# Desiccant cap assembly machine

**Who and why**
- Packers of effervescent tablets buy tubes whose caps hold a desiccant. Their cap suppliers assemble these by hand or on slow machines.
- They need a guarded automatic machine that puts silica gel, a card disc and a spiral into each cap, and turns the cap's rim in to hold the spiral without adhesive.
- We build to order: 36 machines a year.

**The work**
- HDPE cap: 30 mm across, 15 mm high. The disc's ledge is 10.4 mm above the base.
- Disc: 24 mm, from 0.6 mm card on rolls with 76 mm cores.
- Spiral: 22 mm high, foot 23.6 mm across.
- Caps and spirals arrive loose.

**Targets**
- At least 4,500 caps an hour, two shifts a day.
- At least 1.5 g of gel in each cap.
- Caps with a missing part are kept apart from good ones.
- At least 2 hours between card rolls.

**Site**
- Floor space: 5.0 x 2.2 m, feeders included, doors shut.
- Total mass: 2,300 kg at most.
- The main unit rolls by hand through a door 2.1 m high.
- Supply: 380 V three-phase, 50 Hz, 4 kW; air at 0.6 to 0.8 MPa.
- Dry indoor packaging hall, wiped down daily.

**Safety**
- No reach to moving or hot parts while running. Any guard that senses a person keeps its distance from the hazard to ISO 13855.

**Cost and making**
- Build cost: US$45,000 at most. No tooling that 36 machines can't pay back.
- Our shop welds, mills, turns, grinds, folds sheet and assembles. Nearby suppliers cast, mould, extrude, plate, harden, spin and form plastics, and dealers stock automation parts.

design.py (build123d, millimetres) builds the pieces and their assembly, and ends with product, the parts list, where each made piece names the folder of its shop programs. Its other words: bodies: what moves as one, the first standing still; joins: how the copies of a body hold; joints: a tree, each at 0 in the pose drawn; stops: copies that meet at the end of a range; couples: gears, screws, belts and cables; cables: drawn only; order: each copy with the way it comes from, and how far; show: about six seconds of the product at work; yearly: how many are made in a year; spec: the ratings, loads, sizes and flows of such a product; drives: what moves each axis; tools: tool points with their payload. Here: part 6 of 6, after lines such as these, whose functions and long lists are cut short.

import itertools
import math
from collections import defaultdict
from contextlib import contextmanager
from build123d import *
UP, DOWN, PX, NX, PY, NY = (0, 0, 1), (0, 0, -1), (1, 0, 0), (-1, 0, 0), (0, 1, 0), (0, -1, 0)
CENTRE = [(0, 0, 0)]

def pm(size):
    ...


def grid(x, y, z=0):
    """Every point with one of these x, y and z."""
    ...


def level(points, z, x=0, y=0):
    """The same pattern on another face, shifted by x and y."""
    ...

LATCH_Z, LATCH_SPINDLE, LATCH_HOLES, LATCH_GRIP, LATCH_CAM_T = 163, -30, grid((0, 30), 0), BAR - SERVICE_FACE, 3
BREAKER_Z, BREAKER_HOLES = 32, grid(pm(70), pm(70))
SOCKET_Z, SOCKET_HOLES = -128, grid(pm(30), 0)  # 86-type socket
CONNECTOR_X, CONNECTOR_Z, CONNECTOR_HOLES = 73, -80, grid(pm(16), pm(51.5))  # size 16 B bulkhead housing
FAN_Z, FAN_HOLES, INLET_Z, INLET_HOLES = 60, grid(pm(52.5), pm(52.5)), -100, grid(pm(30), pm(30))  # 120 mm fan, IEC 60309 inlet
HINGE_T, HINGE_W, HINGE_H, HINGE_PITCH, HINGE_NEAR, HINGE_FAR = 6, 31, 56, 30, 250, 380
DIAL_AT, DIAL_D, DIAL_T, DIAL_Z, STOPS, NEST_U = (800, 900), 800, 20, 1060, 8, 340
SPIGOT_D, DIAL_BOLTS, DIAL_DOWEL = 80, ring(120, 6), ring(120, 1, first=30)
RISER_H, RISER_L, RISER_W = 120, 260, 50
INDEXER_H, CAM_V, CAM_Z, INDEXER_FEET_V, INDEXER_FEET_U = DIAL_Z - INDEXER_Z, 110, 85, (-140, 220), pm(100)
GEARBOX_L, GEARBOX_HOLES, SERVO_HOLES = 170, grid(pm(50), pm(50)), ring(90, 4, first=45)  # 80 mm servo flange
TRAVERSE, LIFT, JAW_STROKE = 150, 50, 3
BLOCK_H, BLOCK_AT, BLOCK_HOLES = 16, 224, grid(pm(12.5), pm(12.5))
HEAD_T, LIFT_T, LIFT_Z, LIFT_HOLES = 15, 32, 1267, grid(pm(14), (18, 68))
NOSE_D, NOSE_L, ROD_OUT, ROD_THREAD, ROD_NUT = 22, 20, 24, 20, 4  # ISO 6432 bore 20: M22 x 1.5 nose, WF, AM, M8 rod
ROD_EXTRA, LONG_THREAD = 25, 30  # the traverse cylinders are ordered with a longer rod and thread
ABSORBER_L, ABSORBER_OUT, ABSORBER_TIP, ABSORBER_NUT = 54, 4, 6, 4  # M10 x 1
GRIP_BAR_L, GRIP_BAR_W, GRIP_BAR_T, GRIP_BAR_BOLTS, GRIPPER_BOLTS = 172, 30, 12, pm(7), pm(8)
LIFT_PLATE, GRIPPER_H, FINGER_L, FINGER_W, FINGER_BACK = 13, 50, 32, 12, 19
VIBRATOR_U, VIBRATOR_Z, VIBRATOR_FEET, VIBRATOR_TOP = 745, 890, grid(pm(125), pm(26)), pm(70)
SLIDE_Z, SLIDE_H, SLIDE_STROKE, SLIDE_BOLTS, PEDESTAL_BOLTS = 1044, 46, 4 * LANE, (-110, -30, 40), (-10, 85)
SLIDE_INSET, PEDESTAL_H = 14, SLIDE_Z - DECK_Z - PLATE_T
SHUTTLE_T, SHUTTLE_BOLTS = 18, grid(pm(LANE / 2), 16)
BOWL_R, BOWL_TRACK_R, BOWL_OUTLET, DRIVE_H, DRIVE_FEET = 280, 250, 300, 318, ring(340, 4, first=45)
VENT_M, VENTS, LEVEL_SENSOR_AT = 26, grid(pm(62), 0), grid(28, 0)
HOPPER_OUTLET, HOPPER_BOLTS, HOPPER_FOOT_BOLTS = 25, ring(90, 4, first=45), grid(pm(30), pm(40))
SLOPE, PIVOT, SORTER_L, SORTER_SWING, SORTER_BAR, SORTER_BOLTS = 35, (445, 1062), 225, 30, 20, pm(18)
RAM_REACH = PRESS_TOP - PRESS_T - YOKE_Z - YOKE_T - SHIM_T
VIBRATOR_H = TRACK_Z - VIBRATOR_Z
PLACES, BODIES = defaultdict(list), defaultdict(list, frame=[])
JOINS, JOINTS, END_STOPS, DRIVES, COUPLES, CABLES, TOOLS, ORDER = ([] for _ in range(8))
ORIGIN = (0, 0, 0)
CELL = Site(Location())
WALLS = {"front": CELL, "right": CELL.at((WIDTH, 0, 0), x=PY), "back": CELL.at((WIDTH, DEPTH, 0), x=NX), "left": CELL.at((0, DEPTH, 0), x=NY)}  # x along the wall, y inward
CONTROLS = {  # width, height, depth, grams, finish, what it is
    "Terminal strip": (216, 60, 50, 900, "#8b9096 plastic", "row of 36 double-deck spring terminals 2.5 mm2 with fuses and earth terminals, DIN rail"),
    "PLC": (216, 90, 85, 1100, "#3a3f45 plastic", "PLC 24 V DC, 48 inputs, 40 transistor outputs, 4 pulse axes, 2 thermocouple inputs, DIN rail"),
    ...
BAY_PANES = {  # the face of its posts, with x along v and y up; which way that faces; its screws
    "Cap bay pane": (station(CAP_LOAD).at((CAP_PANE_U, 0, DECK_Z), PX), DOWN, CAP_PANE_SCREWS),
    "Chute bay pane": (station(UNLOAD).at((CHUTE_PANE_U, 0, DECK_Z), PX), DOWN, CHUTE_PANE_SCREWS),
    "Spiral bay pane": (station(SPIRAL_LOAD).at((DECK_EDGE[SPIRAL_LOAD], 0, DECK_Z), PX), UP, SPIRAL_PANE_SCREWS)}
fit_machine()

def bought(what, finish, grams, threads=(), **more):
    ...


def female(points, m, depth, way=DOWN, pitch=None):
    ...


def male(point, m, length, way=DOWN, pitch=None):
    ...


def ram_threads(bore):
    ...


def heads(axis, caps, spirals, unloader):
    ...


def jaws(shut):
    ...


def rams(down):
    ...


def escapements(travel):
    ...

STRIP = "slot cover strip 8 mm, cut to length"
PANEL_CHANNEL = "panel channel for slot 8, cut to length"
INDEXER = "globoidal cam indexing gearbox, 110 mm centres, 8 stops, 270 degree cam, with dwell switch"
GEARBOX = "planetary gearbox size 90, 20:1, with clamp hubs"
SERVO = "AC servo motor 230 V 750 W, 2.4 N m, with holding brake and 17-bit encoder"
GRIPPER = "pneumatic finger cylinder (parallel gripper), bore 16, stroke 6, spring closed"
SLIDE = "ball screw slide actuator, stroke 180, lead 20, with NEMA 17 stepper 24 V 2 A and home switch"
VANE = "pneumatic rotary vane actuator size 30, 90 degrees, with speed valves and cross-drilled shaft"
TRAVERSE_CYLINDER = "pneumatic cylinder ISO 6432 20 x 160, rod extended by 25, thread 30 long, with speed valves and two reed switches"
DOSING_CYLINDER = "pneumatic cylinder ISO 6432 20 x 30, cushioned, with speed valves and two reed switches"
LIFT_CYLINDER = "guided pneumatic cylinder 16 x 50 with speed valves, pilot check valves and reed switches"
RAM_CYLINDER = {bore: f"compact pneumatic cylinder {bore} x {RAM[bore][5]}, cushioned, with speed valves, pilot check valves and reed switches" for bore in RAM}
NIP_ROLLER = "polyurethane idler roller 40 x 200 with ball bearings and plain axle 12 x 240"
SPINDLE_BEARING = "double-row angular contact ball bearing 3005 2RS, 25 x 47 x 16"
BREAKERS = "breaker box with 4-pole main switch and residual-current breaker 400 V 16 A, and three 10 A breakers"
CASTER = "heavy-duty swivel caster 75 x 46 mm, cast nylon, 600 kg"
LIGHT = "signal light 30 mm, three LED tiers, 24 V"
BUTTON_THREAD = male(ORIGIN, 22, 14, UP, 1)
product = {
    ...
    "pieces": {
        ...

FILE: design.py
        **{name: bought(STRIP, "black plastic", round(0.023 * int(name[6:])), material="PVC") for name in PLACES if name.startswith("Strip ")},
        **{name: bought(what, finish, grams) for name, (_, _, _, grams, finish, what) in CONTROLS.items()},
        "Stud M10x40": {"bought": "ROD M10x40"},
        "Nut M16": {"bought": "ISO4032 M16"},
        "Nut M8": {"bought": "ISO4032 M8"},
        **{name: {"bought": name.replace(kind, standard)} for kind, standard in (("Dowel", "ISO2338"), ("Washer", "ISO7089")) for name in PLACES if name.startswith(kind)},
        "Wide washer M8": bought("large plain washer 8.4 x 24 x 2", "zinc steel", 6),
        "Thumb screw": bought("knurled thumb screw DIN 653, M5 x 40", "stainless steel", 16, male(ORIGIN, 5, 40)),
        "Door magnet": {"bought": "MAGNET 12x3"},
        "Bearing inner ring": {"bought": "BEARING 6901"},
        "Bearing outer ring": {"bought": "BEARING 6901"},
        "Slot nut M8": bought("T-slot nut M8 for slot 8", "zinc steel", 11, female(grid(0, 0, -0.5), 8, 10)),
        "Clinch nut M5": bought("self-clinching nut M5 with knurled collar", "zinc steel", 1.5, female(grid(0, 0, 2.5), 5, 6)),
        "Slot nut M5": bought("T-slot nut M5 for slot 8", "zinc steel", 13, female(grid(0, 0, -2.7), 5, 7.8)),
        "Double slot nut M5": bought("T-slot nut 2 x M5 at 30 for slot 8", "zinc steel", 35, female(grid(pm(HINGE_PITCH / 2), 0, -2.7), 5, 7.8)),
        "Corner hinge strip": bought(STRIP, "black plastic", 25, material="PVC"),
        "Tall hinge strip": bought(STRIP, "black plastic", 25, material="PVC"),
        "Short hinge strip": bought(STRIP, "black plastic", 25, material="PVC"),
        "End cap": bought("end cap 40 x 40 for slotted profile", "black plastic", 6, material="PA6"),
        "Front door gasket": bought("glazing channel for 5 mm panes, cut to length", "black rubber", 95, material="rubber EPDM"),
        "Chute door gasket": bought("glazing channel for 5 mm panes, cut to length", "black rubber", 98, material="rubber EPDM"),
        "Wide door gasket": bought("glazing channel for 5 mm panes, cut to length", "black rubber", 83, material="rubber EPDM"),
        "Back door gasket": bought("glazing channel for 5 mm panes, cut to length", "black rubber", 102, material="rubber EPDM"),
        "Left door gasket": bought("glazing channel for 5 mm panes, cut to length", "black rubber", 73, material="rubber EPDM"),
        "Narrow door gasket": bought("glazing channel for 5 mm panes, cut to length", "black rubber", 82, material="rubber EPDM"),
        "Button gasket": bought(PANEL_CHANNEL, "black rubber", 52, material="rubber EPDM"),
        "Screen gasket": bought(PANEL_CHANNEL, "black rubber", 190, material="rubber EPDM"),
        "Window gasket": bought(PANEL_CHANNEL, "black rubber", 55, material="rubber EPDM"),
        "Wide gasket": bought(PANEL_CHANNEL, "black rubber", 72, material="rubber EPDM"),
        "Left gasket": bought(PANEL_CHANNEL, "black rubber", 58, material="rubber EPDM"),
        "Left corner gasket": bought(PANEL_CHANNEL, "black rubber", 61, material="rubber EPDM"),
        "Back corner gasket": bought(PANEL_CHANNEL, "black rubber", 72, material="rubber EPDM"),
        "Grommet": bought("snap-in cable grommet 70 x 25", "black plastic", 15, material="PA6"),
        "Floor grommet": bought("snap-in cable grommet 70 x 3", "black plastic", 7, material="PA6"),
        "Foot pad": bought("levelling foot M16, pad 100, 15 kN", "black rubber", 260),
        "Foot stem": bought("levelling foot M16, pad 100, 15 kN", "zinc steel", 220, male((0, 0, 150), 16, 100)),
        "Caster fork": bought(CASTER, "blackened steel", 1000),
        "Caster wheel": bought(CASTER, "black plastic", 230),
        "Leveller body": bought("levelling mount with top plate, 100 mm high", "#e6e4dc paint", 420, female(grid(0, 0, -62), 16, 32, UP)),
        "Leveller pad": bought("levelling mount with top plate, 100 mm high", "black plastic", 130, male((0, 0, -62), 16, 28, UP)),
        "Recessed pull": bought("snap-in recessed pull 120 x 80", "#cfd6d4 plastic", 45, material="ABS"),
        "Magnet catch": bought("magnet catch 40 N for slot 8", "black plastic", 40),
        "Panel latch": bought("flat cabinet latch 84 x 30 with key cylinder and long spindle", "chrome", 170,
                              female(LATCH_HOLES, 4, 7) + female(grid(LATCH_SPINDLE, 0, LATCH_GRIP + LATCH_CAM_T - 0.5), 5, 11.5)),
        "Latch cam": bought("flat tongue 66 long for cabinet latches, square hole 8", "zinc steel", 30),
        "Breaker box": bought(BREAKERS, "white plastic", 1300, female(BREAKER_HOLES, 4, 10)),
        "Breaker lid": bought(BREAKERS, "#4f6668 plastic", 60),
        "Mains socket": bought("86-type mains socket 250 V 10 A", "white plastic", 90, female(SOCKET_HOLES, 4, 8)),
        "Multipole connector": bought("heavy-duty connector size 16 B, 16 poles 16 A, bulkhead housing with two locking clips", "#7c8583 paint", 260, female(CONNECTOR_HOLES, 4, 8)),
        "Connector hood": bought("heavy-duty plug size 16 B, side-entry hood with cable gland, for locking clips", "#98a3a1 paint", 280),
        "Filter fan": bought("filter fan 120 mm 24 V 5 W, with finger guard", "#cfd6d4 plastic", 450, female(FAN_HOLES, 4, 10)),
        "Mains inlet": bought("IEC 60309 appliance inlet 3P+N+E 400 V 16 A", "#c0281e plastic", 180, female(INLET_HOLES, 4, 8)),
        "Air service unit": bought("air service unit G1/2: lock-out valve, filter-regulator, 24 V dump valve, mist separator, membrane dryer, pressure switch", "#c9cfcd paint", 2400),
        "Hinge post leaf": bought("die-cast hinge 62 x 56 for slotted profile", "zinc", 70),
        "Hinge door leaf": bought("die-cast hinge 62 x 56 for slotted profile", "zinc", 65),
        "Door handle": bought("bow handle, 90 mm centres", "white plastic", 35, material="PA6"),
        "Door switch": bought("two-channel magnetic safety switch 24 V with holding catch", "white plastic", 110),
        "Start button": bought("push button 22 mm, green, 24 V", "#1fa57c plastic", 45, BUTTON_THREAD),
        "Reset button": bought("push button 22 mm, yellow, 24 V", "#dcd230 plastic", 45, BUTTON_THREAD),
        "Stop button": bought("emergency stop button 22 mm, two break contacts, 24 V", "#c0283a plastic", 70, BUTTON_THREAD),
        "Button nut": bought("mounting nut M22 x 1 for push buttons", "black plastic", 3, female(CENTRE, 22, 6, UP, 1)),
        "Legend plate": bought("blank legend plate 30 x 49 for 22 mm push buttons", "white plastic", 1, material="ABS"),
        "Touch screen": bought("7 inch touch screen 24 V with spring panel clips", "#2b2f33 plastic", 600),
        "Light base": bought(LIGHT, "white plastic", 120),
        "Red light": bought(LIGHT, "#e8607a plastic", 30),
        "Green light": bought(LIGHT, "#45c590 plastic", 30),
        "Amber light": bought(LIGHT, "#f2c9a8 plastic", 30),
        "Earth stud": bought("weld stud M5 with ring terminal, toothed lock washer and nut, for the earth lead", "stainless steel", 5, material="stainless steel 304"),
        "Earth lug": bought("angled ring terminal M5 with toothed locking eye, 2.5 mm2, for the earth lead", "nickel", 3),
        "DIN rail": bought("DIN rail 35 x 7.5, cut to length", "zinc steel", 300),
        "Servo drive": bought("AC servo drive 230 V 750 W, 15 A peak, with safe torque off and brake output", "#3a3f45 plastic", 1500),
        "Valve manifold": bought("manifold of 14 solenoid valves 5/2, 24 V 1 W, with silencers", "aluminium", 2600),
        "Indexer housing": bought(INDEXER, "#39424a paint", 48000, female([(RISER_L / 2, CAM_V + y, CAM_Z + z) for y, z, _ in GEARBOX_HOLES], 8, 18, NX)),
        "Indexer turret": bought(INDEXER, "steel", 10000, female(level(DIAL_BOLTS, INDEXER_H), 10, 18)),
        "Indexer camshaft": bought(INDEXER, "steel", 6000),
        "Turret bearing cup": bought(INDEXER, "steel", 500),
        "Turret bearing cone": bought(INDEXER, "steel", 750),
        "Turret seal": bought(INDEXER, "black rubber", 90),
        "Cam bearing cup": bought(INDEXER, "steel", 110),
        "Cam bearing cone": bought(INDEXER, "steel", 180),
        "Cam seal": bought(INDEXER, "black rubber", 25),
        "Gearbox case": bought(GEARBOX, "aluminium", 2600, female(level(SERVO_HOLES, GEARBOX_L), 6, 15)),
        "Gearbox output": bought(GEARBOX, "steel", 1600),
        "Gearbox input": bought(GEARBOX, "steel", 400),
        "Servo stator": bought(SERVO, "black paint", 2900),
        "Servo rotor": bought(SERVO, "steel", 900),
        "Punch cylinder": bought(RAM_CYLINDER[100], "aluminium", 2700, ram_threads(100)),
        "Preheater cylinder": bought(RAM_CYLINDER[40], "aluminium", 370, ram_threads(40)),
        "Former cylinder": bought(RAM_CYLINDER[63], "aluminium", 850, ram_threads(63)),
        "Punch rod": bought(RAM_CYLINDER[100], "chrome", 650, female(grid(0, 0, -RAM_REACH), 10, 20, UP)),
        "Preheater rod": bought(RAM_CYLINDER[40], "chrome", 160, female(grid(0, 0, -RAM_REACH), 10, 20, UP)),
        "Former rod": bought(RAM_CYLINDER[63], "chrome", 270, female(grid(0, 0, -RAM_REACH), 10, 20, UP)),
        "Ram shim": bought("laminated shim washer 10 x 30 x 3, peeled in steps of 0.05 to about 2", "stainless steel", 9),
        "Guide bush": bought("flanged self-lubricating bronze guide bush 40 x 50 x 36, bore D8", "brass", 250),
        "Punch guide": bought("headed stripper guide bush 24 x 32 x 32, bore F6, outside p6, hardened, self-lubricating", "steel", 95),
        "Cartridge heater": bought("cartridge heater 10 x 80, 230 V 300 W, with thermal fuse", "stainless steel", 35),
        "Thermocouple": bought("screw-in thermocouple type K, M6", "stainless steel", 6, male(ORIGIN, 6, 8)),
        "Traverse cylinder": bought(TRAVERSE_CYLINDER, "stainless steel", 240, male(ORIGIN, NOSE_D, NOSE_L, UP, 1.5)),
        "Dosing cylinder": bought(DOSING_CYLINDER, "stainless steel", 150, male(ORIGIN, NOSE_D, NOSE_L, UP, 1.5)),
        "Traverse rod": bought(TRAVERSE_CYLINDER, "chrome", 110, male((0, 0, ROD_OUT + ROD_EXTRA + LONG_THREAD), 8, LONG_THREAD - ROD_NUT)),
        "Dosing rod": bought(DOSING_CYLINDER, "chrome", 50, male((0, 0, ROD_OUT + ROD_THREAD), 8, ROD_THREAD - ROD_NUT)),
        "Lift cylinder": bought(LIFT_CYLINDER, "aluminium", 400, female([(LIFT_T / 2, y, z) for y, z, _ in LIFT_HOLES], 5, 12, NX)),
        "Lift rod": bought(LIFT_CYLINDER, "chrome", 220, female(grid(GRIP_BAR_BOLTS, 0, -LIFT_PLATE), 5, 8, UP)),
        "Gripper": bought(GRIPPER, "aluminium", 95, female(grid(GRIPPER_BOLTS, 0), 4, 11)),
        "Gripper jaw": bought(GRIPPER, "steel", 12),
        "Ball rail": bought("miniature linear guide rail size 15 x 310 with one long block", "steel", 330),
        "Rail block": bought("miniature linear guide rail size 15 x 310 with one long block", "steel", 90, female(level(BLOCK_HOLES, BLOCK_H), 3, 5.5)),
        "Shock absorber": bought("shock absorber M10 x 1, 3 J, with fixed stop", "blackened steel", 26, male((0, 0, -2), 10, ABSORBER_L - 2, DOWN, 1)),
        "Absorber nut": bought("lock nut M10 x 1 for shock absorbers, 13 across flats", "blackened steel", 2, female(CENTRE, 10, ABSORBER_NUT, UP, 1)),
        "Escapement slide": bought(SLIDE, "aluminium", 1500),
        "Escapement table": bought(SLIDE, "steel", 350, female(level(SHUTTLE_BOLTS, SLIDE_H, 0, -SLIDE_INSET), 4, 10)),
        "Feed motor": bought("stepper motor NEMA 23 with long shaft 8 x 37, 2 N m, 24 V 4 A", "black paint", 850),
        "Feed rotor": bought("stepper motor NEMA 23 with long shaft 8 x 37, 2 N m, 24 V 4 A", "steel", 300),
        "Rewind motor": bought("closed-loop stepper motor NEMA 23 with long shaft 8 x 37, 1.2 N m, 24 V 3 A, with encoder", "black paint", 550),
        "Rewind rotor": bought("closed-loop stepper motor NEMA 23 with long shaft 8 x 37, 1.2 N m, 24 V 3 A, with encoder", "steel", 200),
        "Spindle bearing inner ring": bought(SPINDLE_BEARING, "steel", 45),
        "Spindle bearing outer ring": bought(SPINDLE_BEARING, "steel", 65),
        "Nip axle": bought(NIP_ROLLER, "steel", 220),
        "Spring plunger": bought("spring plunger M10 x 30, stroke 5, 40 to 65 N", "blackened steel", 14, male((0, 0, 3), 10, 30, UP)),
        "Nip roller": bought(NIP_ROLLER, "#c98a2b plastic", 350, material="TPU"),
        "Brake washer": bought("hard felt washer 20.4 x 45 x 3", "felt", 1, material="felt"),
        "Sorter actuator": bought(VANE, "aluminium", 200, female(grid(0, SORTER_BOLTS), 5, 12, UP)),
        "Sorter vane": bought(VANE, "steel", 80),
        "Sorter bush": bought("flanged plain bearing 10 x 12 x 6", "black plastic", 0.5, material="PA6"),
        "Optical sensor": bought("optical sensor M12 x 1, 24 V, with lock nut", "nickel", 25, male((0, 0, -20), 12, 20, UP, 1)),
        "Level sensor": bought("capacitive level sensor M12 x 1, 24 V, with lock nut", "nickel", 30, male((0, 0, -20), 12, 20, UP, 1)),
        "Vent filter": bought("pleated vent filter 44 x 80, 0.03 m2, M26 x 1.5", "white plastic", 70, male(ORIGIN, VENT_M, 9, DOWN, 1.5)),
        "Trough seal": bought("self-adhesive sealing tape 6 x 1.5, cut to length and squeezed to 1", "black rubber", 3, material="rubber EPDM"),
        "Hose tail": bought("hose fitting M22 x 1.5 for 20 mm hose", "stainless steel", 50, male(ORIGIN, 22, 9, DOWN, 1.5)),
        "Air conveyor": bought("venturi air conveyor DN 16 with inlet flange", "aluminium", 700, female(HOPPER_BOLTS, 6, 12)),
        "Vibrator base": bought("linear vibratory feeder 230 V 60 W", "#26302e paint", 7000, female(VIBRATOR_FEET, 6, 14, UP)),
        "Vibrator body": bought("linear vibratory feeder 230 V 60 W", "#a9cfb4 paint", 9000, female(grid(VIBRATOR_TOP, 0, VIBRATOR_H), 6, 14)),
        "Cap bowl drive": bought("vibratory bowl feeder 560 mm, clockwise, 230 V 600 W, with cable gland", "#d9dbc8 paint", 125000, female(DRIVE_FEET, 10, 22, UP)),
        "Spiral bowl drive": bought("vibratory bowl feeder 560 mm, anticlockwise, 230 V 600 W, with cable gland", "#d9dbc8 paint", 125000, female(DRIVE_FEET, 10, 22, UP)),
        "Cap bowl": bought("vibratory bowl feeder 560 mm, clockwise, 230 V 600 W, with cable gland", "stainless steel", 22000),
        "Spiral bowl": bought("vibratory bowl feeder 560 mm, anticlockwise, 230 V 600 W, with cable gland", "stainless steel", 22000),
        "Cap": bought("tube cap 30 mm, the work", "white plastic", 3, material="HDPE", prop=True),
        "Spiral": bought("spiral for the cap, the work", "white plastic", 1, material="HDPE", prop=True),
        "Curled cap": bought("tube cap 30 mm with its rim curled, the work", "white plastic", 3, material="HDPE", prop=True),
        "Paper roll": bought("roll of sealing card 164 wide", "#f4f2ea paint", 6500, material="card", prop=True),
        "Waste roll": bought("punched card on its core", "#f4f2ea paint", 500, material="card", prop=True),
        "Paper strip": bought("strip of sealing card 164 x 0.6", "#f4f2ea paint", 60, material="card", prop=True, flexible=True),
    },
    "bodies": dict(BODIES),
    "joins": JOINS,
    "joints": JOINTS,
    "stops": END_STOPS,
    "couples": COUPLES,
    "drives": DRIVES,
    "tools": TOOLS,
    # 380 V 3P+N+E, 16 A: inlet > one sheathed cable > closed breaker box (main switch, residual-current breaker) > terminal strip.
    #   With the main switch off nothing on the backplate is live. Every cabinet panel needs a key.
    # Earth: the strip's earth terminals bond rail, backplate, floor and frame. The deck, the eight cabinet panels and both heater blocks
    #   have a lead each; servo, vibrators and bowls are earthed through their cables. Doors, button and screen panels carry 24 V at most.
    # 220 V, a 10 A breaker a phase: L1 > contactors > servo drive (5 A, 15 A peak; orange cable to motor and brake, green to the encoder).
    #   L2 > contactors > two heater relays > four cartridges with thermal fuses (5 A, silicone leads). L3 > power supply and socket, and by the
    #   contactors > four feeder controllers > linear vibrators (0.3 A each) and, through the multipole connectors, the bowls (2.6 A each).
    # 24 V DC, 20 A, from the power supply through fused terminals: PLC, touch screen, safety relay, fan, signal light, both valve manifolds (1.2 A),
    #   stepper drivers 1 and 2 (escapements, 2 A) and 3 (paper feed, 4 A), and the rewind driver (3 A; motor and encoder cables),
    #   which holds a set torque while one PLC output is on.
    # PLC inputs: nine optical sensors over the dial and two at the shuttles, the trough's level sensor (if blowing doesn't cover it, the hopper is empty),
    #   the indexer's dwell switch, the cylinders' reed switches, two thermocouples, two start buttons.
    # Safety relay: two stop buttons, eight door switches and two resets. It drops both contactors, the servo's torque,
    #   the steppers' supply and the dump valve; pilot check valves then hold rams and lifts, and springs keep the grippers shut.
    # Dried air, 0.6 to 0.8 MPa: service unit > two manifolds > 28 valves, one for each cylinder and gripper, the sorter and the conveyor, and a spare.
    #   Speed valves on the ports of every cylinder and of the sorter throttle the exhaust to the listed speeds.
    "cables": CABLES,
    # screws on what turns, shuttles, strikes or vibrates are set with medium thread locker
    "order": ORDER,
    "show": [
        {"move": {**heads("lift", LIFT, LIFT, LIFT), **rams(1)}, "seconds": 0.6},
        {"move": jaws(1), "seconds": 0.8},
        {"move": {**heads("lift", 0, 0, 0), **rams(0)}, "seconds": 0.6},
        {"move": {"dial": 360 / STOPS, **heads("traverse", TRAVERSE, TRAVERSE, -TRAVERSE), **escapements(SLIDE_STROKE),
                  "paper feed": 77, "unwind": 11, "rewind": 26, "sorter": SORTER_SWING}, "seconds": 1.6},
        {"move": {**heads("lift", LIFT, LIFT, LIFT), "sorter": 0}, "seconds": 0.6},
        {"move": jaws(0), "seconds": 0.2},
        {"move": heads("lift", 0, 0, 0), "seconds": 0.6},
        {"move": {**heads("traverse", 0, 0, 0), **escapements(0)}, "seconds": 1},
        {"move": {"dial": 720 / STOPS}, "seconds": 1},
    ],
    "spec": {"grams": 2000000, "volts": 380, "watts": 4000, "hot": {f"Cartridge heater-{k + 1}": 170 for k in range(len(PLACES["Cartridge heater"]))}},
}
